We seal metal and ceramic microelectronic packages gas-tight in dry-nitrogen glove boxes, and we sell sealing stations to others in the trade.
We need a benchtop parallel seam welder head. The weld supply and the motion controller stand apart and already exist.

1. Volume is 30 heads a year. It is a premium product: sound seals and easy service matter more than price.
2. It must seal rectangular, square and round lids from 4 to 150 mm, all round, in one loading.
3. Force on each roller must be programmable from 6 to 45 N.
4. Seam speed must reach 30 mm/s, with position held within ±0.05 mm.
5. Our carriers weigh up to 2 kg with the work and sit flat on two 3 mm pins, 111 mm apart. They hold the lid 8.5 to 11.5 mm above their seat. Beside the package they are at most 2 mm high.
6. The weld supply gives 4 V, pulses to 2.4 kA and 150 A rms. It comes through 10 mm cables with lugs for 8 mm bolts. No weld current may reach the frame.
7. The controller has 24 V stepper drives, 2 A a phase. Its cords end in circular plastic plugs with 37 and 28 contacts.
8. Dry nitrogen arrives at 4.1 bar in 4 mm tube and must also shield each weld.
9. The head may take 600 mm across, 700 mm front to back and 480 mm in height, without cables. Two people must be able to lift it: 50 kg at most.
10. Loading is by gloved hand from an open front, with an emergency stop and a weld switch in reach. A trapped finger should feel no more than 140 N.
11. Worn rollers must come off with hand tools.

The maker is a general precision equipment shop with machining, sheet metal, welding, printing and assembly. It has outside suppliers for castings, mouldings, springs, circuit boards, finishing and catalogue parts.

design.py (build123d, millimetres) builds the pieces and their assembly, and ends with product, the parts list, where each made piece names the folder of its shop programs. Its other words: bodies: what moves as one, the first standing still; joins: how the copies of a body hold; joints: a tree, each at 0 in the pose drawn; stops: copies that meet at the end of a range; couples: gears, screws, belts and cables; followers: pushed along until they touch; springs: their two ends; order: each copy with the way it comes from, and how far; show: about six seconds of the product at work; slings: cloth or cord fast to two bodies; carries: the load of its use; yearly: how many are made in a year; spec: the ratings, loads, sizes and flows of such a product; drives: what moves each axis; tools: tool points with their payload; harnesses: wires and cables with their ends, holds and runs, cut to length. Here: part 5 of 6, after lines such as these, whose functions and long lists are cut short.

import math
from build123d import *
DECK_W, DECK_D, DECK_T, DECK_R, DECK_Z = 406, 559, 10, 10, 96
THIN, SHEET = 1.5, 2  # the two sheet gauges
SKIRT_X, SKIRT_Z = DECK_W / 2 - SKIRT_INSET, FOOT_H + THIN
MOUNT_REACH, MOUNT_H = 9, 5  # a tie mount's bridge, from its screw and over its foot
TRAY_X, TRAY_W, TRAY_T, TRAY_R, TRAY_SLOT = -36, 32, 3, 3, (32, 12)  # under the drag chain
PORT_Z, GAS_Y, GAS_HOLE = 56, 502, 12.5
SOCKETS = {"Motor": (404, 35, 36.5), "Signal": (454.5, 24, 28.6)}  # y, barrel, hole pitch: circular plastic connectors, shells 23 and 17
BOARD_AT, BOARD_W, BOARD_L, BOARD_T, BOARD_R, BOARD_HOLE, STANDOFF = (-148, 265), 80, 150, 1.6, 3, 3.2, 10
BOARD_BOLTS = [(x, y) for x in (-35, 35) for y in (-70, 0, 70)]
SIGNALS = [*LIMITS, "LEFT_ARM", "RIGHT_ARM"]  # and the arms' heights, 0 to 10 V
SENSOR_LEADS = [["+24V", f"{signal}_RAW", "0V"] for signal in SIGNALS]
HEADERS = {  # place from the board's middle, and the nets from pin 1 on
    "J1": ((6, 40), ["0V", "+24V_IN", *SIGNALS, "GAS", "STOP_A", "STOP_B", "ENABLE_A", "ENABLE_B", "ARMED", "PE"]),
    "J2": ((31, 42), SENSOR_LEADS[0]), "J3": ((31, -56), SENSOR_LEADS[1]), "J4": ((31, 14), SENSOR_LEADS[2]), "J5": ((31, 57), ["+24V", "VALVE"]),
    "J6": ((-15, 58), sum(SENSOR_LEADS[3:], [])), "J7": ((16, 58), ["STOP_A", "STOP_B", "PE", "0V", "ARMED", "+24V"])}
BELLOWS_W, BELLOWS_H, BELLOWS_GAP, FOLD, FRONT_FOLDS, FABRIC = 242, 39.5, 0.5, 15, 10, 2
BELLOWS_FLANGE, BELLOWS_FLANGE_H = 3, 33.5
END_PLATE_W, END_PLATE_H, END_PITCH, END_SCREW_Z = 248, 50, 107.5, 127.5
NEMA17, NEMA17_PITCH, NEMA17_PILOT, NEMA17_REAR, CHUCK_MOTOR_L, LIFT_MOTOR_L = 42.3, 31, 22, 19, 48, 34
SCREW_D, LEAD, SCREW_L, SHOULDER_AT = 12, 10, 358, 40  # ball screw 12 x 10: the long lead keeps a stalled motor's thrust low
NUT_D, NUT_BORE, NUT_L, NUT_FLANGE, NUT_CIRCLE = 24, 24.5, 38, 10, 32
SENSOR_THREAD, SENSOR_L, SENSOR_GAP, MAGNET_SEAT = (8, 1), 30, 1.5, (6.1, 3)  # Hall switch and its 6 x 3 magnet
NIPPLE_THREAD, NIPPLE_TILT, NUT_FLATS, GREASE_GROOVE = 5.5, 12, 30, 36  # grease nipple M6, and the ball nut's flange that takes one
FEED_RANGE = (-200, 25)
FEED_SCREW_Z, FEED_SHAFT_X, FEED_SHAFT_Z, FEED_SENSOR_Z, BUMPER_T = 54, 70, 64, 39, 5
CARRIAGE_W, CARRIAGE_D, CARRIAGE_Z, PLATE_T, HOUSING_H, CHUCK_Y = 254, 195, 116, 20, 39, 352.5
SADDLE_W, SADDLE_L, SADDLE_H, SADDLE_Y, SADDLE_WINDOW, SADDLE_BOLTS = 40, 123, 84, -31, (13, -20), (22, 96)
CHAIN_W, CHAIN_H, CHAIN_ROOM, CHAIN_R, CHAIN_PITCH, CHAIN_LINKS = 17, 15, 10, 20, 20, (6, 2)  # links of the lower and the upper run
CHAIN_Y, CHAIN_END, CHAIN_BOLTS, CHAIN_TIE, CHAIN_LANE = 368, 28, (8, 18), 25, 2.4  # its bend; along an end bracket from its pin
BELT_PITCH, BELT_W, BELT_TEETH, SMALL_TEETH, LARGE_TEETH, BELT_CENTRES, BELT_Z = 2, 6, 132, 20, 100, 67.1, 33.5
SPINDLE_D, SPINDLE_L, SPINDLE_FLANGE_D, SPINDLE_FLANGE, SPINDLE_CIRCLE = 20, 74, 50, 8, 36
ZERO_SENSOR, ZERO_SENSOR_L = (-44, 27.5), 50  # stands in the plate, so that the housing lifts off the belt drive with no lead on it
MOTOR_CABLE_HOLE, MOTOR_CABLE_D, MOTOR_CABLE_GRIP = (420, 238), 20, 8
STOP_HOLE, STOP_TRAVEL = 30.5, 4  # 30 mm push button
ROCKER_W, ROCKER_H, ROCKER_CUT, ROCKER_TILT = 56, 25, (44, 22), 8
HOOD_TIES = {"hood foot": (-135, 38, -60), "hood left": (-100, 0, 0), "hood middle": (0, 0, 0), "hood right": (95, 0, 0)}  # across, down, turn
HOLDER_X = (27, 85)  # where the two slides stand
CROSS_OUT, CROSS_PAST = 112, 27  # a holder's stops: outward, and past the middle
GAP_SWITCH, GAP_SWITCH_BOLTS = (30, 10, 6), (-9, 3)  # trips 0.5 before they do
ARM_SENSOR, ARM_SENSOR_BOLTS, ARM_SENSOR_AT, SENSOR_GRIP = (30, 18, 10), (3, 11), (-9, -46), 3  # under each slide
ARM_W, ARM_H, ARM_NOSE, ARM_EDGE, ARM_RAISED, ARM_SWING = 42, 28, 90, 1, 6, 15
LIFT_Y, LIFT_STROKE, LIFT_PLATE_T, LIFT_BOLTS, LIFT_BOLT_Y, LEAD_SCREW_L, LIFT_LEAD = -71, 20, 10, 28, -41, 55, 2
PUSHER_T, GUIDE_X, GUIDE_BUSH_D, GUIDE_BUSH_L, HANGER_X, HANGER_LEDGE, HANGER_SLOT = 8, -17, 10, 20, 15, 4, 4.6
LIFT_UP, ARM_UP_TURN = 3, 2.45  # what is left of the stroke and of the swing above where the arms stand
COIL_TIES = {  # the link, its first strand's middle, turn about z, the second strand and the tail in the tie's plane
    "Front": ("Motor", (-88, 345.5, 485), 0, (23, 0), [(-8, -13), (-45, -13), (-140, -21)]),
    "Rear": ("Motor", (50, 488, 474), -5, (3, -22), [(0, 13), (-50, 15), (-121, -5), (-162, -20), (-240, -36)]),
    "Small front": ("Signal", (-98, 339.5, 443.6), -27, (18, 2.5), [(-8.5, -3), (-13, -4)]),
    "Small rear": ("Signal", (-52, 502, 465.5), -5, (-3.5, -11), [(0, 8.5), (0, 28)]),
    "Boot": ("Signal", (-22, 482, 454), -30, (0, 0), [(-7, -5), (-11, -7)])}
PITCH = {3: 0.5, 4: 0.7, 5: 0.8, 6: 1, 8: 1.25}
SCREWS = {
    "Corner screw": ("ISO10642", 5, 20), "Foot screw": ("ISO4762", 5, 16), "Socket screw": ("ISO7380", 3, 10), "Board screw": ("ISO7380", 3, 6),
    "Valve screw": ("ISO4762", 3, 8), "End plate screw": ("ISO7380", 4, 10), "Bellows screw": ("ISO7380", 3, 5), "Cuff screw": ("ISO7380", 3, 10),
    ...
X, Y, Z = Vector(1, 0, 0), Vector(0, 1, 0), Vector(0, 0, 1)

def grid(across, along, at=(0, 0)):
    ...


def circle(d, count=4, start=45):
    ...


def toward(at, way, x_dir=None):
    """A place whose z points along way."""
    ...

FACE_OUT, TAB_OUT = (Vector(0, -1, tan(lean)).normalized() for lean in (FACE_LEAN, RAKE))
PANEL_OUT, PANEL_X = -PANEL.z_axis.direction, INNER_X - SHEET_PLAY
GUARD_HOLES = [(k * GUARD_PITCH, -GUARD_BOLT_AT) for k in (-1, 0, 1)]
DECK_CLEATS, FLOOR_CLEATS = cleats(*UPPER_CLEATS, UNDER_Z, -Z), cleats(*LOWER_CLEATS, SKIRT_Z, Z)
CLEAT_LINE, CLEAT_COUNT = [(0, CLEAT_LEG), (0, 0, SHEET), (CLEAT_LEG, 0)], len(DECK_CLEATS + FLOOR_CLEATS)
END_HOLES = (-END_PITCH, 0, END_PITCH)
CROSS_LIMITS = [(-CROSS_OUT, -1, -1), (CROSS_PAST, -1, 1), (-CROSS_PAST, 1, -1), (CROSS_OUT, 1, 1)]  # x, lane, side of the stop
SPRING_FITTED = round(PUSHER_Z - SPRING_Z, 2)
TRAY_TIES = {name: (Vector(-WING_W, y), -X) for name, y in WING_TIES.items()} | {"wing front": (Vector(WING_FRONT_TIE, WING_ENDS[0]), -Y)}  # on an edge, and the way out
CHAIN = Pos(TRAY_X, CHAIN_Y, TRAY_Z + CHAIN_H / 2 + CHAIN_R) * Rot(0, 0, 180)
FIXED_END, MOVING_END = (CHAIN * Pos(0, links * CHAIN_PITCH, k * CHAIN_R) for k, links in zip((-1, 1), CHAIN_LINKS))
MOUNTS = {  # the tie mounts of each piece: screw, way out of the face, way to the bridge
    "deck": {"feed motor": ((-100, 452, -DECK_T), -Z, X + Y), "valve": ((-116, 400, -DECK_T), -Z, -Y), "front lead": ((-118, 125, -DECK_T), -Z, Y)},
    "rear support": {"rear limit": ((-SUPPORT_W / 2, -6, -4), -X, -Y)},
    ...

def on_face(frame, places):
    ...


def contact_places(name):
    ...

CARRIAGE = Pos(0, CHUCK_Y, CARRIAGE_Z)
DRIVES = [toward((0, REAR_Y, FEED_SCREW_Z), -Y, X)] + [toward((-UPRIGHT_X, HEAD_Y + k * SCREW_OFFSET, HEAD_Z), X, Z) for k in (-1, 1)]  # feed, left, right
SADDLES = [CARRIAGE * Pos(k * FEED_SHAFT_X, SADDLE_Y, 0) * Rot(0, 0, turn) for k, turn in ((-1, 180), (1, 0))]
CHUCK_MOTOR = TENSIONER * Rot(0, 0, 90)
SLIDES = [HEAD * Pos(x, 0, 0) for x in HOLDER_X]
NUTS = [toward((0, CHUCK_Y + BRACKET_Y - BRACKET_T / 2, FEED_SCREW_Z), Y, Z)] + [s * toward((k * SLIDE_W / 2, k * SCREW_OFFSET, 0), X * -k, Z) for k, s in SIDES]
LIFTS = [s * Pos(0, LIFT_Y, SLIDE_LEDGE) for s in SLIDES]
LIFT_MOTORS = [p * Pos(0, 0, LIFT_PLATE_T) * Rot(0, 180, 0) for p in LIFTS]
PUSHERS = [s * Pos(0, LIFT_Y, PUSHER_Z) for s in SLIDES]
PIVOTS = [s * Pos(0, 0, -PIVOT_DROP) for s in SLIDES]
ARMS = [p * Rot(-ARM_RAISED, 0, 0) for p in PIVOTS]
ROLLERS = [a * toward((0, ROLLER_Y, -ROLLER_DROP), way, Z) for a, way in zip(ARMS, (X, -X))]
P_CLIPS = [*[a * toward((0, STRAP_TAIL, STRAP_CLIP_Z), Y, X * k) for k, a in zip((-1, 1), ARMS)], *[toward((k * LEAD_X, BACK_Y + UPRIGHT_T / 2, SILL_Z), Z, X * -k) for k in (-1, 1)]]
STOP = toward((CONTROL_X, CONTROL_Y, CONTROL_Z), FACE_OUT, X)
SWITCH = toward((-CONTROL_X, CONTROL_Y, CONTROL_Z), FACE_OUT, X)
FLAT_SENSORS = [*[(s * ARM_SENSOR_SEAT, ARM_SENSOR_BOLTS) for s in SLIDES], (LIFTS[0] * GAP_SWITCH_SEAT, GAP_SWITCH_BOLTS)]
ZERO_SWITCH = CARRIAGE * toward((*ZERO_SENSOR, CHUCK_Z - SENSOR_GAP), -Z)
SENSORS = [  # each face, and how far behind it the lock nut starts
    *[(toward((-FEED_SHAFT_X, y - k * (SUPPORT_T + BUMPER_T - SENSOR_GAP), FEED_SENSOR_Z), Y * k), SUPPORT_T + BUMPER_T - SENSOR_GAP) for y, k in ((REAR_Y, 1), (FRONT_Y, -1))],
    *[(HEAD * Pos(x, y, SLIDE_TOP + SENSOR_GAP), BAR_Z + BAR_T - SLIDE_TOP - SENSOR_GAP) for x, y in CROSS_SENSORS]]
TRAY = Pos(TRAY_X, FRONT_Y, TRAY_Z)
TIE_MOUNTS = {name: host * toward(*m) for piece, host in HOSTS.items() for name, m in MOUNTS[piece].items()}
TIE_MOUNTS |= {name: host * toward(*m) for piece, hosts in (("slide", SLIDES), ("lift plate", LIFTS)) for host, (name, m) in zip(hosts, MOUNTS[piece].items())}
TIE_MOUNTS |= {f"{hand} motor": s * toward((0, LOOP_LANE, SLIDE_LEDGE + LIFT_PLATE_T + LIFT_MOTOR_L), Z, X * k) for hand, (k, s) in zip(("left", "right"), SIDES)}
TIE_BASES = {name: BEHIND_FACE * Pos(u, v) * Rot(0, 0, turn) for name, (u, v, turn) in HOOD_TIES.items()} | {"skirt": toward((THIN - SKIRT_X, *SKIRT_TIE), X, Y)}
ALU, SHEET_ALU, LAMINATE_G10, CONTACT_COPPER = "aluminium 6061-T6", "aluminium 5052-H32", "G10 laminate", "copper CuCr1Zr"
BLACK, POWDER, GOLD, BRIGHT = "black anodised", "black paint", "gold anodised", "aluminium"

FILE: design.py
MADE = {
    (ALU, BLACK): ["Deck", "Left upright", "Right upright", "Gusset", "Sensor bar", "Back plate", "Side cover", "Motor block", "End cap", "Cross slide", "Lift plate", "Gas manifold"],
    (ALU, GOLD): ["Carriage plate", "Carriage housing", "Belt tensioner", "Chuck", "Arm", "Pusher"],
    (ALU, BRIGHT): ["Corner post", "Rear support", "Front support", "Bush block", "Bush spacer", "Nut bracket", "Quill", "Bearing ring", "Nest"],
    (SHEET_ALU, POWDER): ["Skirt", "Skirt cleat", "Floor plate", "End plate", "Rear panel", "Rear guard", "Hood", "Left hood side", "Right hood side"],
    (SHEET_ALU, BRIGHT): ["Cable tray", "Chain carrier", "Lead bracket"],
    ("acetal (POM)", "white plastic"): ["Wiper cap"],
    ("acetal (POM)", "black plastic"): ["Purge nozzle", "Terminal cover"],
    ("hardened shaft steel", "ground steel"): ["Guide shaft"],
    ("stainless steel 303", "stainless steel"): ["Spindle", "Inner spacer", "Outer spacer", "Pivot pin", "Pivot spacer", "Axle nut"],
    ("spring steel", "zinc steel"): ["Force spring"],
    ("stainless steel 304", "stainless steel"): ["Contact spring"],
    ("brass C360", "brass"): ["Electrode holder"],
    ("copper ETP", "nickel"): ["Weld strap", "Weld terminal"],
    (CONTACT_COPPER, "silver"): ["Contact bush"],
    ("beryllium copper", "silver"): ["Roller axle"],
    (CONTACT_COPPER, "copper"): ["Roller"],
    (LAMINATE_G10, "#b5b078 plastic"): ["Holder insulator", "Strap insulator", "Insulating sleeve", "Terminal insulator", "Nest insulator", "Nest pin"],
    ("FR4", "green"): ["Terminal board"],
}


def thread(male, d, start, end, pitch=None):
    return {"male": male, "d": d, "pitch": pitch or PITCH[d], "from": list(start), "to": list(end)}


def bought(name, material, finish, grams, *threads, **more):
    return {"bought": name, "material": material, "finish": finish, "grams": grams, **({"threads": list(threads)} if threads else {}), **more}


def nema17_threads(length):
    return [thread(False, 3, (x, y, z), (x, y, z + deep)) for places, z, deep in ((grid(NEMA17_PITCH, NEMA17_PITCH), 0, -4.5), (circle(NEMA17_REAR, 2, 90), -length, 4.5)) for x, y in places]


def nth(k, *names):
    return [f"{name}-{k}" for name in names]


def some(name, count, after=0):
    return [f"{name}-{after + k + 1}" for k in range(count)]


def put(copies, way, travel=40):
    return {"put": copies, "from": list(way), "travel": travel}


def mount(name):
    """A tie mount's copy and its screw's."""
    return nth(list(TIE_MOUNTS).index(name) + 1, "Tie mount", "Mount screw")


def tie_base_of(name):
    return f"Tie base-{list(TIE_BASES).index(name) + 1}"


def mount_steps(*names):
    return [put(list(copies), TIE_MOUNTS[names[0]].z_axis.direction) for copies in zip(*map(mount, names))]


AXIS_MOTOR = "round stepper motor NEMA 23, 56 x 63, shaft 6.35, 0.7 N m, 2 A, with 500-line encoder 5 V"
CHUCK_STEPPER = "NEMA stepper motor 17, 42 x 48, D shaft 5, 0.59 N m, 2 A"
LIFT_STEPPER = "lead screw stepper motor 17 x 34, Tr8 x 2, 55 long, 120 N, 1.3 A"
BALL_SCREW = "ball screw and nut 12 x 10, C5, preloaded, thread 358 long, 6.3 kN"
FK10 = "flanged angular contact bearing unit for a 10 mm ball screw journal, FK10 form"
STOP_UNIT = "emergency stop button 30 mm, 26 mm head, push-pull"
SWITCH_UNIT = "lit rocker switch 56 x 25, cut-out 44 x 22, 1-pole, 24 V 10 A"
MOTOR_LINK = "ready-made braided cord set, 25 cores, 1.5 m, two circular plastic plugs of shell 23"
SIGNAL_LINK = "ready-made braided cord set, 19 cores and 8 in a screen of their own, 1 m, two circular plastic plugs of shell 17"
DRAG_CHAIN = "drag chain 10 x 10 inside, R 20, 10 links with split cross bars, and both end brackets"
P_CLIP = "P-clip 10 mm, band 12 wide, rubber-lined steel, M5"
NYLON_TIES = {"Motor": ("releasable nylon tie 4.8 x 370, uncut", "PA6", "#0a84e0 plastic", 2.5), "Signal": ("nylon tie 2.5 x 100", "PA6", "black plastic", 0.3)}
FLANGE_THREADS = [thread(False, 3, *[(x, y, END_SCREW_Z - DECK_Z - BELLOWS_GAP) for y in (0, BELLOWS_FLANGE)]) for x in END_HOLES]
BRIGHT_SCREWS = ("Cuff screw", "Housing screw", "Holder screw", "Pinch screw", "Lug screw", "Terminal screw")

pieces = {
    **{name: {"folder": name.lower().replace(" ", "_"), "material": material, "finish": finish} for (material, finish), names in MADE.items() for name in names},
    **{name: {"bought": f"{standard} M{m}x{length}", "finish": "stainless steel" if name in BRIGHT_SCREWS else "blackened steel"} for name, (standard, m, length) in SCREWS.items()},
    **{f"{name} bearing {ring}": {"bought": f"BEARING {number}"} for name, number in (("End", 608), ("Spindle", 6004)) for ring in ("inner", "outer")},
    **{f"Pivot bearing {ring}": bought("flanged ball bearing F688ZZ, 8 x 16 x 5, flange 18 x 1.1", "bearing steel", "ground steel", grams) for ring, grams in (("inner", 1), ("outer", 3))},
    **{name: {"bought": size} for name, size in {
        "Socket nut": "ISO10511 M3", "Lift stop nut": "ISO4032 M4", "Down stop nut": "ISO4032 M4", "Earth nut": "ISO4032 M4", "Lug nut": "ISO4032 M8", "Switch nut": "ISO4035 M8x1",
        "Pulley set screw": "ISO4026 M3x5", "Pivot washer": "ISO7089 M5", "Pivot ring": "ORING 8x1", "Drive pin": "ISO2338 4x16",
        "Frame dowel": "ISO2338 5x20", "Magnet": "MAGNET 6x3", "Nest magnet": "MAGNET 25x5", "Carrier nut": "CLINCH M3", "Guard nut": "CLINCH M4",
        "Floor nut": "CLINCH M4", "Hold magnet": "MAGNET 12x3", "Chain washer": "ISO7089 M3", "Clip washer": "ISO7089 M5"}.items()},
    "Motor washer": bought("spring lock washer M5, DIN 7980, square section, 5.1 x 8.8 x 1.6", "zinc steel", "zinc steel", 0.42),
    "Lug washer": bought("spring lock washer M8, DIN 7980, square section, 8.1 x 12.7 x 2", "zinc steel", "zinc steel", 1.05),
    **{name: bought("serrated lock washer M4, DIN 6798 A, 4.3 x 8 x 0.5", "stainless steel 304", "stainless steel", 0.1) for name in ("Earth washer", "Bonding washer")},
    "Holder washer": bought("small plain washer M4, ISO 7092, 4.3 x 8 x 0.5", "zinc steel", "zinc steel", 0.14),
    "Conical washer": bought("narrow conical spring washer M4, NF E 25-511 Z, 4.1 x 8.2 x 0.8", "spring steel", "zinc steel", 0.25),
    "Stop pin": bought("hardened dowel pin 6 m6 x 16, steel, ISO 8734", "hardened steel, 60 HRC", "ground steel", 3.55),
    "Carrier pin": bought("hardened dowel pin 3 m6 x 10, steel, ISO 8734", "hardened steel, 60 HRC", "ground steel", 0.55),
    "Drag chain": bought(DRAG_CHAIN, "pa6 glass filled", "black plastic", 36),
    "Chain bracket": bought(DRAG_CHAIN, "pa6 glass filled", "black plastic", 5),
    "Cable bush": bought(f"rubber strain relief bush for a 20 mm hole in a 13 mm wall, barbed, grips {MOTOR_CABLE_GRIP} mm", "rubber", "black rubber", 5),
    "P-clip band": bought(P_CLIP, "zinc steel", "zinc steel", 5.4),
    "P-clip liner": bought(P_CLIP, "rubber", "black rubber", 1.1),
    "Felt ring": bought("felt ring 16 x 25 x 4, soaked in PFPE oil", "felt", "#d8d2c0 plastic", 1),
    "Foot": bought("rubber foot 25 x 12, screw hole M5, 14 kg", "rubber", "black rubber", 6),
    "Standoff": bought("brass board pillar M3 x 10 with a 6 mm stud", "brass", "brass", 2,
                       thread(True, 3, (0, 0, 0), (0, 0, -6)), thread(False, 3, (0, 0, STANDOFF), (0, 0, STANDOFF - 7))),
    "Motor socket": bought("circular plastic panel socket, shell 23, 37 contacts, 13 A", "PA6-GF30", "black plastic", 35),
    "Signal socket": bought("circular plastic panel socket, shell 17, 28 contacts, 5 A", "PA6-GF30", "black plastic", 18),
    "Motor link cable": bought(MOTOR_LINK, "rubber", "#1c1c20 plastic", 480),
    "Motor plug": bought(MOTOR_LINK, "PA6-GF30", "black plastic", 85),
    "Signal link cable": bought(SIGNAL_LINK, "rubber", "#1c1c20 plastic", 130),
    "Signal plug": bought(SIGNAL_LINK, "PA6-GF30", "black plastic", 40),
    "Cable lug": bought("narrow-palm tube lug 35 mm2, hole 8.4, tinned", "copper ETP", "nickel", 14),
    "Bore circlip": bought("bore circlip DIN 472 28 x 1.2, groove 29.4 x 1.3", "spring steel", "blackened spring steel", 1.8, flexible=True),
    "Grease nipple": bought("grease nipple M6, DIN 71412 A, straight", "zinc steel", "zinc steel", 3.1, thread(True, 6, (0, 0, -NIPPLE_THREAD), (0, 0, 0))),
    "Angle nipple": bought("grease nipple M6, DIN 71412 C, 90 degrees", "zinc steel", "zinc steel", 8.3, thread(True, 6, (0, 0, -NIPPLE_THREAD), (0, 0, 0))),
    "Earth stud": bought("aluminium tip-ignition stud M4 x 10, AlMg3", SHEET_ALU, BRIGHT, 0.4, thread(True, 4, (0, 0, 2), (0, 0, 10))),
    "Tie base": bought("self-adhesive cable tie base 19 x 19", "PA6", "black plastic", 1),
    "Tie mount": bought("screw-on cable tie saddle 17 x 9, M3", "PA6", "black plastic", 0.5),
    **{f"{name} coil tie": bought(*NYLON_TIES[link], flexible=True) for name, (link, *_) in COIL_TIES.items()},
    "Gas inlet": bought("bulkhead hose fitting M12 x 1, 4 mm tube, 10 bar", "acetal (POM)", "black plastic", 6, thread(True, 12, (0, 0, 0), (0, 0, -10), 1)),
    "Gas inlet nut": bought("panel nut M12 x 1, 17 across flats", "brass", "nickel", 5, thread(False, 12, (0, 0, 0), (0, 0, 4), 1)),
    "Gas valve": bought("2/2 solenoid valve, normally shut, 24 V 2 W, push-in ports 4 mm, 8 bar", "PBT-GF30", "black plastic", 70),
    "Needle valve": bought("needle valve M5 with lock nut, push-in port for 4 mm tube, 10 bar, 0 to 20 l/min", "brass", "nickel", 9, thread(True, 5, (0, 0, 0), (0, 0, -4))),
    "Hose fitting": bought("miniature push-in fitting M5, 4 mm tube, straight, 8 across flats, 10 bar", "brass", "nickel", 4, thread(True, 5, (0, 0, 0), (0, 0, -4))),
    "Front bellows": bought("bellows way cover 242 x 40, 10 folds, 46 to 290 long", "rubber coated fabric", "#343c44 plastic", 170, *FLANGE_THREADS, flexible=True),
    "Rear bellows": bought("rear bellows way cover 242 x 40, 15 folds, 66 to 336 long", "rubber coated fabric", "#343c44 plastic", 200, *FLANGE_THREADS, flexible=True),
    "Axis motor": bought(AXIS_MOTOR, "steel", "#3c3d42 paint", 680),
    "Axis motor shaft": bought(AXIS_MOTOR, "stainless steel 303", "ground steel", 7),
    "Encoder cap": bought(AXIS_MOTOR, "PC", "#2f86c8 plastic", 20),
    "Coupling": bought("bellows coupling 2 N m, 25 x 32, bores 6.35 and 8, clamp hubs", "aluminium", "aluminium", 30),
    "Fixed support": bought(FK10, "steel C45", "blackened steel", 118),
    "Fixed support inner": bought(FK10, "bearing steel", "ground steel", 23),
    "Ball screw": bought(BALL_SCREW, "bearing steel", "bright steel", 325, thread(True, SCREW_D, (0, 0, 0), (0, 0, SCREW_L), LEAD), thread(True, 10, (0, 0, -36), (0, 0, -20), 1)),
    "Ball nut": bought(BALL_SCREW, "bearing steel", "grey steel", 137, thread(False, SCREW_D, (0, 0, -NUT_FLANGE), (0, 0, NUT_L), LEAD),
                       thread(False, 6, *[(0, NUT_FLATS / 2 - deep, -NUT_FLANGE / 2) for deep in (0, NIPPLE_THREAD + 2)])),
    "Bearing nut": bought("square bearing lock nut M10 x 1, 16 x 8, with set screw", "steel C45", "blackened steel", 10, thread(False, 10, (0, 0, 0), (0, 0, 8), 1)),
    "Circlip": bought("external circlip 8 x 0.8", "spring steel", "blackened steel", 0.2, flexible=True),
    "Feed bush": bought("linear ball bush 16 x 28 x 37, standard, with one wiper, 774 N", "bearing steel", "ground steel", 69),  # the open end faces the spacer
    "Cross bush": bought("linear ball bush 16 x 28 x 70, long, with two wipers, 1230 N", "bearing steel", "ground steel", 145),
    "Bumper": bought("urethane washer 17 x 36 x 5, 90 Shore A", "rubber PU", "black rubber", 5),
    "Slide buffer": bought("urethane washer 29 x 36 x 7.5, 90 Shore A", "rubber PU", "black rubber", 3.2),
    "Stop sleeve": bought("urethane sleeve 6 x 12 x 7, 90 Shore A", "rubber PU", "black rubber", 0.7),
    "Arm sensor": bought("inductive distance sensor 30 x 18 x 10, 0 to 10 mm on any metal, 24 V, output 0 to 10 V, with leads", "PBT-GF30", "black plastic", 12),
    "Gap switch": bought("flat inductive proximity switch 30 x 10 x 6, 2 mm on any metal, NPN 24 V, with leads", "PBT-GF30", "black plastic", 4),
    **{name: bought(f"Hall switch M8 x 1 x {length}, NPN 24 V, with leads", "brass", "nickel", grams, thread(True, 8, (0, 0, 0), (0, 0, length - 2), 1))
       for name, length, grams in (("Hall switch", SENSOR_L, 10), ("Zero switch", ZERO_SENSOR_L, 16))},
    "Chuck motor": bought(CHUCK_STEPPER, "steel", "black paint", 386, *nema17_threads(CHUCK_MOTOR_L)),
    "Chuck motor shaft": bought(CHUCK_STEPPER, "stainless steel 303", "ground steel", 4),
    "Motor pulley": bought("GT2 motor pulley with one set screw, 20 teeth, for 6 mm belt and 5 mm D shaft", "aluminium", "aluminium", 6, thread(False, 3, (2.5, 0, -8), (8, 0, -8))),
    "Spindle pulley": bought("timing pulley GT2, 100 teeth, 6 mm belt, bore 20, with pin hole", "aluminium", "aluminium", 75),
    "Belt": bought("timing belt round-tooth 2 mm, 6 wide, endless, 264 long, 132 teeth", "rubber", "black rubber", 2, flexible=True),
    "Spindle nut": bought("precision lock nut M20 x 1, 32 x 10, radial screws", "alloy steel 42CrMo4", "blackened steel", 36, thread(False, SPINDLE_D, (0, 0, 0), (0, 0, 10), 1)),
    "Lift motor": bought(LIFT_STEPPER, "steel", "black paint", 214, *nema17_threads(LIFT_MOTOR_L)),
    "Lead screw": bought(LIFT_STEPPER, "stainless steel 304", "bright steel", 22, thread(True, 8, (0, 0, 3), (0, 0, LEAD_SCREW_L), LIFT_LEAD)),
    "Lead nut": bought(LIFT_STEPPER, "brass", "brass", 14, thread(False, 8, (0, 0, -10), (0, 0, 5), LIFT_LEAD)),
    "Guide screw": bought("shoulder screw 6 x 40, M5, ISO 7379, 12.9", "alloy steel", "ground steel", 13, thread(True, 5, (0, 0, 0), (0, 0, -9.5))),
    "Guide bush": bought("sintered bush 6 x 10 x 20", "sintered bronze", "bronze", 7),
    "Stop bezel": bought(STOP_UNIT, "zinc", "chrome", 70, thread(True, 30, (0, 0, 0), (0, 0, -12), 1.5)),
    "Stop button": bought(STOP_UNIT, "PC", "#e5202e plastic", 8),
    "Stop contacts": bought("contact block with ring nut M30 x 1.5, 2 NC, 24 V 3 A", "PA6", "black plastic", 40, thread(False, 30, (0, 0, -SHEET), (0, 0, -12), 1.5)),
    "Weld switch": bought(SWITCH_UNIT, "PA6", "black plastic", 18),
    "Weld switch rocker": bought(SWITCH_UNIT, "PC", "white plastic", 4),
}

HANDS = {"left": 1, "right": 2}
AXES = {"feed": 1, "left cross": 2, "right cross": 3}
bodies = {
    "frame": ["Deck-1"],
    "carriage": [*nth(1, "Carriage plate", "Carriage housing", "Nut bracket", "Ball nut", "Belt tensioner", "Chuck motor", "Belt", "Quill", "Bearing ring", "Outer spacer", "Angle nipple"),
                 *nth(1, "Chain carrier", "Chain bracket"), *some("Carrier nut", 2), *some("Carrier screw", 2), *some("Chain washer", 2, 2), *some("Chain screw", 2, 2),
                 "Zero switch-1", "Switch nut-7", *some("Grease nipple", 2, 2), *some("Frame dowel", 2, 6), *some("Bush spacer", 2),
                 *some("Bush block", 2), *some("Feed bush", 4), *some("Bore circlip", 4), *some("Magnet", 2), *some("Saddle screw", 10), *some("Ball nut screw", 4),
                 *some("Cuff screw", 4), *some("Housing screw", 4), *some("Tensioner screw", 4), *some("Small motor screw", 4), *some("Quill screw", 4), *some("Spindle bearing outer", 2)],
    "chuck": [*nth(1, "Spindle", "Spindle pulley", "Inner spacer", "Drive pin", "Spindle nut", "Chuck", "Nest insulator", "Nest", "Nest magnet"), "Magnet-3",
              *some("Spindle bearing inner", 2), *some("Chuck screw", 4), *some("Nest pin", 2), *some("Carrier pin", 2), *some("Hold magnet", 4)],
    "chuck rotor": nth(1, "Chuck motor shaft", "Motor pulley", "Pulley set screw"),
    **{f"{axis} screw": nth(k, "Ball screw", "Axis motor shaft", "Coupling", "Fixed support inner", "Bearing nut", "End bearing inner", "Circlip") for axis, k in AXES.items()},
    "stop button": ["Stop button-1"],
    "rocker": ["Weld switch rocker-1"],
}
joints = [
    {"name": "feed", "type": "slide", "on": "frame", "moves": "carriage", "at": (FEED_SHAFT_X, CHUCK_Y + SADDLE_Y, FEED_SHAFT_Z), "axis": Y, "range": FEED_RANGE},
    {"name": "chuck", "type": "hinge", "on": "carriage", "moves": "chuck", "at": CARRIAGE.position, "axis": Z, "range": [-360, 360]},
    {"name": "chuck rotor", "type": "hinge", "on": "carriage", "moves": "chuck rotor", "at": CHUCK_MOTOR.position, "axis": Z},
    *[{"name": f"{axis} screw", "type": "hinge", "on": "frame", "moves": f"{axis} screw", "at": d.position, "axis": way} for axis, d, way in zip(AXES, DRIVES, (Y, X, X))],
    {"name": "stop", "type": "slide", "on": "frame", "moves": "stop button", "at": STOP.position, "axis": -FACE_OUT, "range": [0, STOP_TRAVEL], "holds_by": nth(1, "Stop bezel", "Stop button")},
    {"name": "weld energy", "type": "hinge", "on": "frame", "moves": "rocker", "at": SWITCH.position, "axis": SWITCH.y_axis.direction, "range": [-2 * ROCKER_TILT, 0],
     "holds_by": nth(1, "Weld switch", "Weld switch rocker")},
    {"name": "left cross", "type": "slide", "on": "frame", "moves": "left slide", "at": SLIDES[0].position, "axis": X, "range": [-CROSS_OUT - HOLDER_X[0], CROSS_PAST - HOLDER_X[0]]},
    {"name": "right cross", "type": "slide", "on": "frame", "moves": "right slide", "at": SLIDES[1].position, "axis": X, "range": [-CROSS_PAST - HOLDER_X[1], CROSS_OUT - HOLDER_X[1]],
     "after": {"left cross": -CROSS_OUT - HOLDER_X[0]}},
]
stops = [
    {"joint": "feed", "at": FEED_RANGE[1], "between": ["Bush block-1", "Bumper-1"]},
    {"joint": "feed", "at": FEED_RANGE[0], "between": ["Bush block-1", "Bumper-3"]},
    *[{"joint": f"{hand} cross", "at": CROSS_LIMITS[n][0] - HOLDER_X[k - 1], "between": [f"Stop sleeve-{k}", f"Stop pin-{n + 1}"]} for hand, k in HANDS.items() for n in (2 * k - 2, 2 * k - 1)],
    {"joint": "stop", "at": STOP_TRAVEL, "between": nth(1, "Stop button", "Stop bezel")},
]
couples = [
    *[{"follows": f"{axis} screw", "drive": axis, "ratio": -360 / LEAD, "between": nth(k, "Ball screw", "Ball nut"), "unit": True} for axis, k in AXES.items()],
    {"follows": "chuck rotor", "drive": "chuck", "ratio": LARGE_TEETH / SMALL_TEETH, "between": nth(1, "Motor pulley", "Spindle pulley"), "belt": "Belt-1"},
]
# Half of each stepper's holding torque is rated, through the screw's lead or the 5 : 1 belt.
# The axis motors are set to 0.5 A, a quarter of their full current, to spare a trapped finger.
drives = [
    *[{"joint": axis, "by": nth(k, "Axis motor", "Axis motor shaft"), "rated": 49, "peak": 98, "speed": 38, "brake": False} for axis, k in AXES.items()],
    {"joint": "chuck", "by": nth(1, "Chuck motor", "Chuck motor shaft"), "rated": 1.4, "peak": 2.6, "speed": 90, "brake": False},
]

joins = [
    *[["Hood-1", side, "weld"] for side in nth(1, "Left hood side", "Right hood side")],  # TIG, dressed
    ["Earth stud-1", "Hood-1", "weld"],  # capacitor discharge
    ["Weld switch-1", "Hood-1", "snap"], *[[tie_base_of(name), "Hood-1", "glue"] for name in HOOD_TIES], [tie_base_of("skirt"), "Skirt-1", "glue"],
    *[[nut, "Chain carrier-1", "press"] for nut in some("Carrier nut", 2)], *[[nut, "Rear panel-1", "press"] for nut in some("Guard nut", len(GUARD_HOLES))],
    *[[nut, f"Skirt cleat-{len(DECK_CLEATS) + n}", "press"] for n, nut in enumerate(some("Floor nut", len(FLOOR_CLEATS)), 1)],  # all these nuts clinch themselves into the sheet
    *[[cleat, "Skirt-1", "weld"] for cleat in some("Skirt cleat", CLEAT_COUNT)],
    ["Cable bush-1", "Left upright-1", "snap"],
    *[[cap, bush, "snap"] for cap, bush in zip(some("Wiper cap", 4), some("Cross bush", 4))],
    *[[ring, "Spindle-1", "press"] for ring in some("Spindle bearing inner", 2)],
    *[[pin, "Bush block-2", "press"] for pin in some("Frame dowel", 2, 6)],
    *[[f"Coupling-{k}", shaft_end, "clamp"] for k in AXES.values() for shaft_end in nth(k, "Ball screw", "Axis motor shaft")],
    *[[pin, "Left upright-1", "press"] for pin in some("Frame dowel", 2)], *[[pin, "Deck-1", "press"] for pin in some("Frame dowel", 4, 2)],
    *[[pin, "Sensor bar-1", "press"] for pin in some("Stop pin", 4)],
    *[[ring, support, "glue"] for ring, support in zip(some("Bumper", 4), 2 * ["Rear support-1"] + 2 * ["Front support-1"])],
    *[[ring, "Cross slide-1", "glue"] for ring in some("Slide buffer", 2)],
    *[[disc, host, "glue"] for disc, host in zip(some("Magnet", 5), ["Bush block-1", "Bush block-1", "Chuck-1", *some("Cross slide", 2)])],
    *[[disc, host, "glue"] for disc, host in zip(some("Hold magnet", 4), 2 * ["Chuck-1"] + 2 * ["Nest-1"])],
    *[[ring, "Quill-1", "press"] for ring in some("Spindle bearing outer", 2)],
    ["Drive pin-1", "Spindle-1", "press"], ["Nest insulator-1", "Nest-1", "glue"], ["Nest magnet-1", "Nest-1", "glue"], ["Nest insulator-1", "Chuck-1", "rests"],
    *[[pin, "Chuck-1", "glue"] for pin in some("Nest pin", 2)],
    *[[pin, "Nest-1", "press"] for pin in some("Carrier pin", 2)],
    ["Signal link cable-1", "Hood-1", "rests"], *[["Motor link cable-1", under, "rests"] for under in nth(1, "Hood", "Signal link cable")],
    *[[f"{name} coil tie-1", f"{link} link cable-1", "tie"] for name, (link, *_) in COIL_TIES.items()],
]
followers, springs, groups = [], [], []
ARM_AHEAD, ARM_UP = -ARMS[0].y_axis.direction, ARMS[0].z_axis.direction
LIFT_RANGE, ARM_RANGE = (-LIFT_UP, LIFT_STROKE - LIFT_UP), (-ARM_UP_TURN, ARM_SWING - ARM_UP_TURN)
for hand, k in HANDS.items():
    own = lambda name, count, after=0: some(name, count, after + count * (k - 1))
    inward = X if hand == "left" else -X
    extra = [put(["Gap switch-1"], X), put(some("Sensor screw", 2, 4), X)] if hand == "left" else []
    bodies[f"{hand} slide"] = [*nth(k, "Cross slide", "Lift plate", "Lift motor", "Guide screw", "Pivot pin", "Pivot ring", "Pivot washer", "Pivot screw", "Pivot set screw"),
                               *nth(k, "Grease nipple", "Stop sleeve", "Down stop screw", "Down stop nut", "Arm sensor"), f"Ball nut-{k + 1}", f"Stop pin-{k + 4}", f"Magnet-{k + 3}",
                               *own("Ball nut screw", 4, 4), *own("Cross bush", 2), *own("Bush set screw", 2), *own("Lift plate screw", 2), *own("Small motor screw", 4, 4),
                               *own("Pivot bearing inner", 2), *own("Sensor screw", 2), *own("Pivot spacer", 2), *own("Wiper cap", 2), *own("Felt ring", 2),
                               *mount(f"{hand} moving"), *mount(f"{hand} motor"), *mount(f"{hand} plate")]
    bodies[f"{hand} lead screw"] = nth(k, "Lead screw")
    bodies[f"{hand} pusher"] = [*nth(k, "Pusher", "Guide bush", "Lead nut", "Lift stop screw", "Lift stop nut", "Force spring"), *own("Lead nut screw", 4)]
    bodies[f"{hand} arm"] = [*nth(k, "Arm", "Electrode holder", "Holder insulator", "Strap insulator", "Strap screw", "Weld strap", "Pinch screw", "Contact bush", "Contact spring",
                                  "Roller axle", "Axle nut", "Cable lug", "Lug washer", "Lug screw", "Lug nut", "P-clip band", "P-clip liner", "Clip washer", "Clip screw",
                                  "Purge nozzle", "Nozzle screw", "Hose fitting"),
                             *own("Pivot bearing outer", 2), *own("Insulating sleeve", 3), *own("Holder washer", 2), *own("Conical washer", 2), *own("Holder screw", 2)]
    bodies[f"{hand} roller"] = nth(k, "Roller")
    joints += [
        {"name": f"{hand} lift", "type": "slide", "on": f"{hand} slide", "moves": f"{hand} pusher", "at": (PUSHERS[k - 1] * Pos(GUIDE_X, 0, 0)).position, "axis": -Z, "range": LIFT_RANGE},
        {"name": f"{hand} lead screw", "type": "hinge", "on": f"{hand} slide", "moves": f"{hand} lead screw", "at": LIFTS[k - 1].position, "axis": -Z},
        {"name": f"{hand} arm", "type": "hinge", "on": f"{hand} slide", "moves": f"{hand} arm", "at": PIVOTS[k - 1].position, "axis": X, "range": ARM_RANGE},
        {"name": f"{hand} roller", "type": "hinge", "on": f"{hand} arm", "moves": f"{hand} roller", "at": ROLLERS[k - 1].position, "axis": X},
    ]
    stops += [{"joint": f"{hand} lift", "at": at, "between": nth(k, "Guide bush", other)} for at, other in zip(LIFT_RANGE, ("Lift plate", "Guide screw"))]
    couples.append({"follows": f"{hand} lead screw", "drive": f"{hand} lift", "ratio": -360 / LIFT_LEAD, "between": nth(k, "Lead screw", "Lead nut"), "unit": True})
    drives.append({"joint": f"{hand} lift", "by": nth(k, "Lift motor", "Lead screw"), "rated": 90, "peak": 120, "speed": 20, "brake": False})
    followers.append({"joint": f"{hand} arm", "between": nth(k, "Arm", "Lift stop screw", "Down stop screw"), "toward": 1})  # once it has landed, the stroke squeezes the spring
    springs.append({"copy": f"Force spring-{k}", "from": [f"{hand} pusher", PUSHERS[k - 1].position], "to": [f"{hand} arm", PUSHERS[k - 1].position - Z * SPRING_FITTED]})
    joins += [[*nth(k, "Guide bush", "Pusher"), "press"], [f"Stop pin-{k + 4}", f"Cross slide-{k}", "press"], [*nth(k, "Electrode holder", "Contact bush"), "clamp"],
              [f"Stop sleeve-{k}", f"Cross slide-{k}", "glue"], *[[ring, f"Arm-{k}", "press"] for ring in own("Pivot bearing outer", 2)]]
    groups += [
        {"group": f"{hand} electrode", "steps": [
            {"put": nth(k, "Electrode holder")}, put(nth(k, "Contact bush"), inward), put(nth(k, "Pinch screw"), -ARM_UP), put(nth(k, "Roller"), inward),
            put(nth(k, "Roller axle"), inward, 50), put(nth(k, "Contact spring"), -inward), put(nth(k, "Axle nut"), -inward)]},
        {"group": f"{hand} nozzle", "steps": [{"put": nth(k, "Purge nozzle")}, put(nth(k, "Hose fitting"), -ARM_AHEAD)]},
        {"group": f"{hand} arm", "steps": [
            {"put": nth(k, "Arm")}, *[put(nth(n, *names), way) for n, way in ((2 * k - 1, -X), (2 * k, X)) for names in (["Pivot spacer"], ["Pivot bearing inner", "Pivot bearing outer"])],
            put(nth(k, "Holder insulator", "Strap insulator"), -ARM_UP), put(nth(k, "Weld strap"), -ARM_UP), put(nth(3 * k, "Insulating sleeve"), ARM_UP), put(nth(k, "Strap screw"), ARM_UP),
            put([f"@{hand} electrode"], ARM_AHEAD), put(own("Insulating sleeve", 3)[:2], ARM_AHEAD),
            *[put(own(name, 2), ARM_AHEAD, 50) for name in ("Holder washer", "Conical washer", "Holder screw")]]},
        {"group": f"{hand} pusher", "steps": [
            {"put": nth(k, "Pusher")}, put(nth(k, "Guide bush", "Lead nut"), Z), put(own("Lead nut screw", 4), Z)]},
        {"group": f"{hand} lift", "steps": [
            {"put": nth(k, "Lift plate")}, put(nth(k, "Lift motor", "Lead screw"), Z, 70),
            put(own("Small motor screw", 4, 4), -Z, 70), put([f"@{hand} pusher"], -Z, 60), put(nth(k, "Guide screw"), -Z, 70), *mount_steps(f"{hand} motor"), *mount_steps(f"{hand} plate")]},
        *[{"group": f"wiper {n}", "steps": [{"put": nth(n, "Wiper cap")}, put(nth(n, "Felt ring"), inward)]} for n in (2 * k - 1, 2 * k)],
        {"group": f"{hand} slide", "steps": [
            {"put": nth(k, "Cross slide")}, put(own("Cross bush", 2), -inward, 70), put(nth(2 * k - 1, "Bush set screw"), -Z, 60), put(nth(2 * k, "Bush set screw"), Y, 50),
            *[put([f"@wiper {n}"], -inward) for n in (2 * k - 1, 2 * k)], put([f"Stop pin-{k + 4}", f"Magnet-{k + 3}"], Z), put(nth(k, "Stop sleeve"), Z),
            put(nth(k, "Arm sensor"), -Z, 50), put(own("Sensor screw", 2), -Z, 60),
            *mount_steps(f"{hand} moving"), put([f"@{hand} lift"], -Y, 80), put(own("Lift plate screw", 2), Z, 90), put(nth(k, "Force spring"), -Z, 90),
            put([f"@{hand} arm"], -Z, 60), put(nth(k, "Pivot pin"), -inward, 70), *[put([part], inward) for part in nth(k, "Pivot ring", "Pivot washer", "Pivot screw")],
            {"put": nth(k, "Pivot set screw"), "path": [[0, 25, 0], [60, 0, 0]]}, put(nth(k, "Lift stop nut", "Down stop nut"), X), put(nth(k, "Lift stop screw", "Down stop screw"), -Z, 120),
            put([f"@{hand} nozzle"], -ARM_UP), put(nth(k, "Nozzle screw"), -ARM_AHEAD, 190), *extra]},
    ]
bodies["left slide"] += [*some("Slide buffer", 2), "Gap switch-1", *some("Sensor screw", 2, 4)]


def bearing_steps(k, out):
    """The nut is tightened and its set screw locked in the open, before the plate goes over it."""
    return [put(nth(k, "Fixed support", "Fixed support inner"), out, 60), put(nth(k, "Bearing nut"), out)]


def bonded_steps(name, count, after, washers_after, way, travel=40):
    return [put(some("Bonding washer", count, washers_after + after), way, travel), put(some(name, count, after), way, travel)]


def motor_steps(k, out):
    return [put(nth(k, "Coupling"), out), put(nth(k, "Motor block"), out, 50), put(nth(k, "Axis motor", "Axis motor shaft", "Encoder cap"), out, 100),
            *[put(some(name, 4, 4 * k - 4), out, 150) for name in ("Motor washer", "Motor screw")]]


def cap_steps(k, out):
    return [put(nth(k, "End bearing inner", "End bearing outer"), out, 50), put(nth(k, "Circlip"), out, 50), put(nth(k, "End cap"), out, 50), put(some("Cap screw", 3, 3 * k - 3), out, 50)]


# Set screws, and the screws of drives and moving bodies that have no lock washer or lock nut, go in with medium thread locker.
order = [
    {"put": ["Deck-1"]}, put(some("Corner post", 4), -Z), put(some("Corner screw", 4), Z),
    {"group": "rear support", "steps": [{"put": ["Rear support-1"]}, put(some("Bumper", 2), -Y), *mount_steps("rear limit")]},
    *[{"group": f"{axis} screw", "steps": [{"put": nth(k, "Ball screw", "Ball nut")}, put([nipple], NUTS[k - 1].y_axis.direction)]}
      for (axis, k), nipple in zip(AXES.items(), ["Angle nipple-1", *some("Grease nipple", 2)])],
    {"group": "spindle", "steps": [
        {"put": ["Spindle-1"]}, put(["Drive pin-1"], Z), put(["Spindle pulley-1"], -Z, 90)]},
    {"group": "quill", "steps": [
        {"put": ["Quill-1"]}, put(nth(2, "Spindle bearing inner", "Spindle bearing outer"), Z, 60), put(nth(1, "Inner spacer", "Outer spacer"), Z),
        put(nth(1, "Spindle bearing inner", "Spindle bearing outer"), Z)]},
    *[{"group": f"{hand} bush block", "steps": [
        {"put": nth(k, "Bush block")}, put(nth(k, "Bush spacer"), Y, 90),
        *[put(nth(n, name), way, 50) for name in ("Feed bush", "Bore circlip") for n, way in ((2 * k - 1, -saddle.y_axis.direction), (2 * k, saddle.y_axis.direction))], *more]}
      for (hand, k), saddle, more in zip(HANDS.items(), SADDLES, ([put(["Magnet-1"], Y), put(["Magnet-2"], -Y)], [put(some("Frame dowel", 2, 6), Z)]))],
    {"group": "chuck drive", "steps": [
        {"put": nth(1, "Chuck motor", "Chuck motor shaft")}, put(["Motor pulley-1"], Z), put(["Pulley set screw-1"], X), put(["Belt tensioner-1"], Z), put(some("Small motor screw", 4), Z)]},
    {"group": "feed drive", "steps": [
        {"put": ["@feed screw"]}, put(["Nut bracket-1"], Y, 160), put(some("Ball nut screw", 4), -Y, 320), *bearing_steps(1, Y), put(["@rear support"], Y), put(some("Bearing screw", 4), -Y)]},
    put(["@feed drive"], -Z, 120), put(some("Frame dowel", 2, 2), Z), put(some("Support screw", 4), Z),
    *[put([f"@{hand} bush block"], Z, 100) for hand in HANDS], put(some("Guide shaft", 2), -Y, 440), put(some("Shaft screw", 2), Y, 160),
    put(["Grease nipple-3"], -X), put(["Grease nipple-4"], X),
    {"group": "front support", "steps": [{"put": ["Front support-1"]}, put(some("Bumper", 2, 2), Y), *mount_steps("front limit")]},
    put(["@front support"], -Y, 80), put(some("Frame dowel", 2, 4), Z), put(some("Support screw", 4, 4), Z), *cap_steps(1, -Y),
    put(["Carriage plate-1"], Z), put(some("Saddle screw", 10), Z),  # the left block and the nut bracket are tightened while the plate is wound along
    put(["@quill"], Z, 60), put(["Bearing ring-1"], Z), put(some("Quill screw", 4), Z), put(["@spindle"], Z, 80),
    {"put": ["Spindle nut-1"], "path": [[0, 0, -12], [31, 0, 0], [0, 0, -90]]},
    put(["@chuck drive"], Z, 90), {"put": ["Belt-1"], "in_place": "wound"}, put(some("Tensioner screw", 4), Z, 50),  # the endless belt is looped on
    put(["Zero switch-1"], -Z, 160), put(["Switch nut-7"], Z), put(["Carriage housing-1"], Z, 50), put(some("Housing screw", 4), Z, 60), *motor_steps(1, Y),
    put(["Hall switch-1"], Y, 160), put(["Switch nut-1"], Y, 160), put(["Hall switch-2"], -Y, 70), put(["Switch nut-2"], -Y, 70),
    {"group": "tray", "steps": [
        {"put": ["Chain carrier-1"]}, put(some("Carrier nut", 2), Z), put(nth(1, "Drag chain", "Chain bracket"), -Z), put(["Cable tray-1"], -Z),
        *[{"put": some(name, 2, n), "path": [[0, 0, 24 * way], [40, 0, 0]]} for n, way in ((0, 1), (2, -1)) for name in ("Chain washer", "Chain screw")]]},
    put(["@tray"], -Z, 100), put(some("Tray screw", 2), -Z), put(some("Carrier screw", 2), -X, 120),
    {"group": "chuck", "steps": [{"put": ["Chuck-1"]}, put(["Magnet-3"], -Z), put(some("Nest pin", 2) + some("Hold magnet", 2), Z)]},
    put(["@chuck"], Z), put(some("Chuck screw", 4), Z),
    {"group": "nest", "steps": [{"put": ["Nest-1"]}, put(some("Hold magnet", 2, 2), -Z), put(nth(1, "Nest magnet", "Nest insulator"), -Z), put(some("Carrier pin", 2), Z)]},
    put(["@nest"], Z),
    put(nth(1, "Front bellows", "Rear bellows"), Z, 120),
    *[{"put": some("Cuff screw", 2, n), "path": [[0, 10.5 * way, 0], [0, 0, 90]]} for n, way in ((0, -1), (2, 1))],
    put(["End plate-1"], -Y), put(some("End plate screw", 3) + some("Bellows screw", 3), -Y),
    put(["End plate-2"], Y), put(some("End plate screw", 3, 3) + some("Bellows screw", 3, 3), Y),
    *groups,
    {"group": "sensor bar", "steps": [{"put": ["Sensor bar-1"]}, put(some("Stop pin", 4), Z), put(some("Hall switch", 4, 2), Z), put(some("Switch nut", 4, 2), Z),
                                      put(some("Lead bracket", 2), Z), put(some("Bracket screw", 4), Z),
                                      *mount_steps("bar end", "bar"), *mount_steps("left fixed", "right fixed"), *mount_steps("limits left", "limits middle", "limits right")]},
    {"group": "terminals", "steps": [
        {"put": ["Terminal insulator-1"]}, put(some("Lug nut", 4, 2), Y), put(some("Weld terminal", 2), Y), put(some("Terminal screw", 4), Y)]},
    {"group": "manifold", "steps": [{"put": ["Gas manifold-1"]}, put(["Needle valve-1"], -X), put(some("Hose fitting", 2, 2), -Y)]},
    {"group": "back plate", "steps": [
        {"put": ["Back plate-1"]}, put(["@terminals"], Y), put(some("Insulator screw", 2), Y, 50), put(["@manifold"], -Y), put(some("Manifold screw", 2), -Y), *mount_steps("hose end")]},
    {"group": "left upright", "steps": [{"put": ["Left upright-1"]}, put(some("Frame dowel", 2), -Z), put(["Cable bush-1"], X), *mount_steps(*MOUNTS["upright"])]},
    {"group": "head", "steps": [
        {"put": ["@left slide"]}, put(["@left cross screw"], -X, 260), put(some("Ball nut screw", 4, 4), -X, 230), put(some("Slide buffer", 2), X, 170),
        put(some("Guide shaft", 2, 2), X, 420), put(["@right slide"], X, 200), put(["@right cross screw"], X, 440), put(some("Ball nut screw", 4, 8), X, 120),
        *bearing_steps(2, -X), *bearing_steps(3, -X), put(["@left upright"], -X), put(some("Bearing screw", 8, 4), X, 50), put(some("Shaft screw", 2, 2), -X),
        put(["@sensor bar"], Z, 70), put(["@back plate"], Y, 60), put(some("Tie screw", 4), -X),
        put(["Right upright-1"], X), put(some("Tie screw", 4, 4), X, 50),
        put(some("Gusset", 4), -Z, 120), put(some("Gusset screw", 4), -X), put(some("Gusset screw", 4, 4), X),
        *cap_steps(2, X), *cap_steps(3, X), *motor_steps(2, -X), *motor_steps(3, -X)]},
    put(["@head"], Z, 130), put(some("Upright screw", 10), -Z, 110),
    *[put(some(name, 2), -ARM_AHEAD, 170) for name in ("Cable lug", "Lug washer", "Lug screw")], {"put": some("Lug nut", 2), "path": [list(ARM_AHEAD * 13), [-22, 0, 0], [0, 170, 0]]},
    put(some("Cable lug", 2, 2), Y), *[put(some(name, 4, 2), Y) for name in ("Lug washer", "Lug screw")],
    *[put(nth(n, *names), clip.z_axis.direction) for n, clip in enumerate(P_CLIPS, 1) for names in (("P-clip band", "P-clip liner"), ["Clip washer"], ["Clip screw"])],
    put(["Terminal cover-1"], Y), put(some("Terminal cover screw", 2), Y),
    {"group": "rear panel", "steps": [{"put": ["Rear panel-1"]}, put(some("Guard nut", len(GUARD_HOLES)), -PANEL_OUT)]},
    put(["@rear panel"], -Z, 80), *bonded_steps("Panel screw", 2, 0, CLEAT_COUNT, X, 20), *bonded_steps("Panel screw", 2, 2, CLEAT_COUNT, -X, 20),
    put(["Rear guard-1"], PANEL_OUT), *bonded_steps("Guard screw", len(GUARD_HOLES), 0, CLEAT_COUNT + 4, PANEL_OUT),
    put([*some("Standoff", len(BOARD_BOLTS)), "Gas valve-1"], -Z, 90), put(["Terminal board-1"], -Z, 90), put(some("Board screw", len(BOARD_BOLTS)) + some("Valve screw", 2), -Z, 90),
    put(["Earth washer-1"], -Z, 90), put(["Earth screw-1"], -Z, 90), *mount_steps(*MOUNTS["deck"]),
    {"group": "skirt", "steps": [
        {"put": ["Skirt-1"]}, put(some("Skirt cleat", CLEAT_COUNT), Z, 80), put(some("Floor nut", len(FLOOR_CLEATS)), Z, 80),
        put([*nth(1, "Motor socket", "Signal socket"), tie_base_of("skirt")], X), put([*some("Socket screw", 8), "Gas inlet-1"], -X), put([*some("Socket nut", 8), "Gas inlet nut-1"], X)]},
    put(["@skirt"], -Z, 90), *bonded_steps("Skirt screw", len(DECK_CLEATS), 0, 0, -Z, 90),
    put(["Floor plate-1"], -Z), *bonded_steps("Skirt screw", len(FLOOR_CLEATS), len(DECK_CLEATS), 0, -Z), put(some("Foot", 4), -Z), put(some("Foot screw", 4), -Z),
    {"group": "hood", "steps": [
        {"put": ["Hood-1"]}, put(["Left hood side-1"], -X), put(["Right hood side-1"], X), put(["Earth stud-1"], -FACE_OUT), put(["Earth washer-2"], -FACE_OUT),
        put(["Earth nut-1", *some("Tie base", len(HOOD_TIES))], -FACE_OUT), put(nth(1, "Weld switch", "Weld switch rocker"), FACE_OUT, 60),
        put(nth(1, "Stop bezel", "Stop button"), FACE_OUT), put(["Stop contacts-1"], -FACE_OUT, 20)]},
    put(["@hood"], Z, 240), put(some("Tab screw", 2), TAB_OUT),
    put(["Side cover-1", *some("Hood screw", 2)], -X, 130), put(some("Cover screw", 2), -X, 130), put(some("Hood screw", 4, 2), X),
    *[{"put": [f"{name} link cable-1", *some(f"{name} plug", 2)], "in_place": "wound"} for name in ("Signal", "Motor")],
    {"put": [f"{name} coil tie-1" for name in COIL_TIES], "in_place": "tied"},
]

# Supplies, all from cabinets that stand apart:
#   six stepper drives, 24 V, 0.5 to 2 A a phase -> motor socket 1 to 24 -> harness Motors -> feed, cross, chuck and lift motors
#   encoder supply 5 V, 0.15 A, and three A/B inputs -> the signal cord's screened cores -> signal socket 20 to 27 -> screened cables in harness Motors
#   their drain wires go to signal socket 28, with the cord's screen, and aren't listed
#   earth -> motor socket 25 -> a bare pad on the deck; serrated washers bond skirt, floor, rear panel and guard
#   control supply 24 V, 0.5 A -> signal socket 2, back by 1 -> harness Signals -> terminal board, fused -> eight switches and both arm sensors, which answer on socket 3 to 12
#   an arm sensor homes its lift, and gives the spring's squeeze; the controller fires only while the lid holds both arms off their down stops
#   gas command 24 V -> signal socket 13 -> the board's driver -> harness Valve lead -> gas valve, 83 mA
#   stop loop 24 V, 0.1 A -> signal socket 14 and 15 -> harnesses Head and Hood -> the stop button's first contact, which drops the drives' contactor
#   its second contact -> weld energy switch -> the board's relay -> firing enable on signal socket 16 and 17, status on 18; earth -> socket 19 -> hood
#   weld supply, 4 V, pulses to 2.4 kA, 150 A rms -> weld terminals -> weld leads -> straps, holders and rollers
#   dry nitrogen, 4.1 bar -> gas inlet -> gas valve -> needle valve, set to 5 l/min -> manifold -> a purge nozzle at each roller
PHASES = {"A+": "red", "A-": "blue", "B+": "green", "B-": "black"}
ENCODER = ("orange", "brown", "white", "yellow")
SMALL_MOTORS = {"chuck": ("Chuck motor-1", CHUCK_MOTOR, CHUCK_MOTOR_L), **{f"{hand} lift": (f"Lift motor-{k}", LIFT_MOTORS[k - 1], LIFT_MOTOR_L) for hand, k in HANDS.items()}}


def end(on, by, frame, **more):
    return {"on": on, "by": by, "at": frame.position, "out": frame.z_axis.direction, "row": frame.x_axis.direction, **more}


def tied(bundles):
    """Holds on the tie mounts of these names, for bundles so wide."""
    return {name: {"tie": mount(name)[0], "at": (TIE_MOUNTS[name] * Pos(MOUNT_REACH, 0, MOUNT_H + across / 2)).position, "along": TIE_MOUNTS[name].x_axis.direction}
            for name, across in bundles.items()}


def stuck(bundles):
    """The same on self-adhesive bases."""
    return {name: {"tie": tie_base_of(name), "at": (TIE_BASES[name] * Pos(0, 0, MOUNT_H + across / 2)).position, "along": TIE_BASES[name].x_axis.direction}
            for name, across in bundles.items()}


def on_wing(across, *names):
    return {name: {"tie": "Cable tray-1", "at": TRAY.position + at + (out * across - Z * TRAY_T) / 2, "along": Z.cross(out)} for name, (at, out) in TRAY_TIES.items() if name in names}


def chain_holds(lane):
    return {name: {"tie": bracket, "at": (pin * Pos(lane * CHAIN_LANE, CHAIN_TIE, 0)).position, "along": Y}
            for name, bracket, pin in (("chain fixed", "Drag chain-1", FIXED_END), ("chain moving", "Chain bracket-1", MOVING_END))}


def braided(*via):
    return {"via": list(via), "cover": "braid"}


def sleeved(*via):
    return {"via": list(via), "cover": "sleeve"}


def socket_end(name, first, count):  # crimped contacts that snap into the insert
    back = toward((16 - SKIRT_X, SOCKETS[name][0], PORT_Z), X, Y)
    places = on_face(back, contact_places(name))[first - 1:][:count]
    return end(f"{name} socket-1", "solder", toward(sum(places, Vector()) / count, X, Y), pins=numbered(places, first))


def numbered(places, first=1):
    return {str(n): at for n, at in enumerate(places, first)}


def headers(*refs):
    return {ref: {"board": "Terminal board-1", "ref": ref, "keyed": "by sleeve marks"} for ref in refs}


def sensor_ends(signals):
    ends = [end(f"Hall switch-{n}", "lead", face * Pos(0, 0, SENSOR_L)) for n, (face, _) in enumerate(SENSORS, 1)]
    ends.insert(SIGNALS.index("ZERO"), end("Zero switch-1", "lead", ZERO_SWITCH * Pos(0, 0, ZERO_SENSOR_L)))
    ends.append(end("Gap switch-1", "lead", FLAT_SENSORS[2][0] * toward((-GAP_SWITCH[0] / 2, 0, SENSOR_GRIP), -X, Y)))
    ends += [end(f"Arm sensor-{k}", "lead", FLAT_SENSORS[k - 1][0] * toward((-6, ARM_SENSOR[1] / 2, SENSOR_GRIP), Y, X)) for k in HANDS.values()]
    return {signal: ends[SIGNALS.index(signal)] for signal in signals}


def sensor_wires(ref, signals):
    return [[net, f"{ref}.{3 * n + pin}", f"{signal}.{pin}", f"AWG26 flex {colour}", 0.02]
            for n, signal in enumerate(signals) for pin, (net, colour) in enumerate(zip(SENSOR_LEADS[SIGNALS.index(signal)], ("brown", "black", "blue")), 1)]


def hall_lead(limit, ref, mounts, *via):
    return {"name": f"{limit.capitalize()} switch lead", "after": "@skirt", "ends": sensor_ends([limit]) | headers(ref), "holds": tied(dict.fromkeys(mounts, 3)),
            "runs": [sleeved(limit, *via, ref)], "wires": sensor_wires(ref, [limit])}


leads = [
    *[(f"{axis} {phase}", f"{axis}.{pin}", f"AWG22 {colour}", 2) for axis in AXES for pin, (phase, colour) in enumerate(PHASES.items(), 1)],
    *[(f"{axis} {phase}", f"{axis}.{pin}", f"AWG24 flex {colour}", amps) for axis, amps in zip(SMALL_MOTORS, (2, 1.3, 1.3)) for pin, (phase, colour) in zip((1, 3, 4, 6), PHASES.items())],
    ("PE", "earth.1", "AWG18 green-yellow", 0)]
SIGNAL_PINS = len(HEADERS["J1"][1])
ENCODER_NETS = {axis: ["encoder 5V", "encoder 0V", f"{axis} encoder A", f"{axis} encoder B"] for axis in AXES}
ENCODER_PINS = {net: pin for pin, net in numbered(dict.fromkeys(sum(ENCODER_NETS.values(), [])), SIGNAL_PINS + 1).items()}
COLOURS = {"0V": "blue", "+24V_IN": "red", "+24V": "red", "GAS": "violet", "STOP_A": "yellow", "STOP_B": "yellow", "ENABLE_A": "orange", "ENABLE_B": "orange", "ARMED": "grey",
           "PE": "green-yellow"}
CHAIN_RUN = {"via": ["chain fixed", round(sum(CHAIN_LINKS) * CHAIN_PITCH + math.pi * CHAIN_R + 2 * CHAIN_TIE), CHAIN.position + Y * CHAIN_R, "chain moving"], "chain": True}
HOOD_NETS, HOOD_PLUG = HEADERS["J7"][1], Pos(-168, 312, 275)
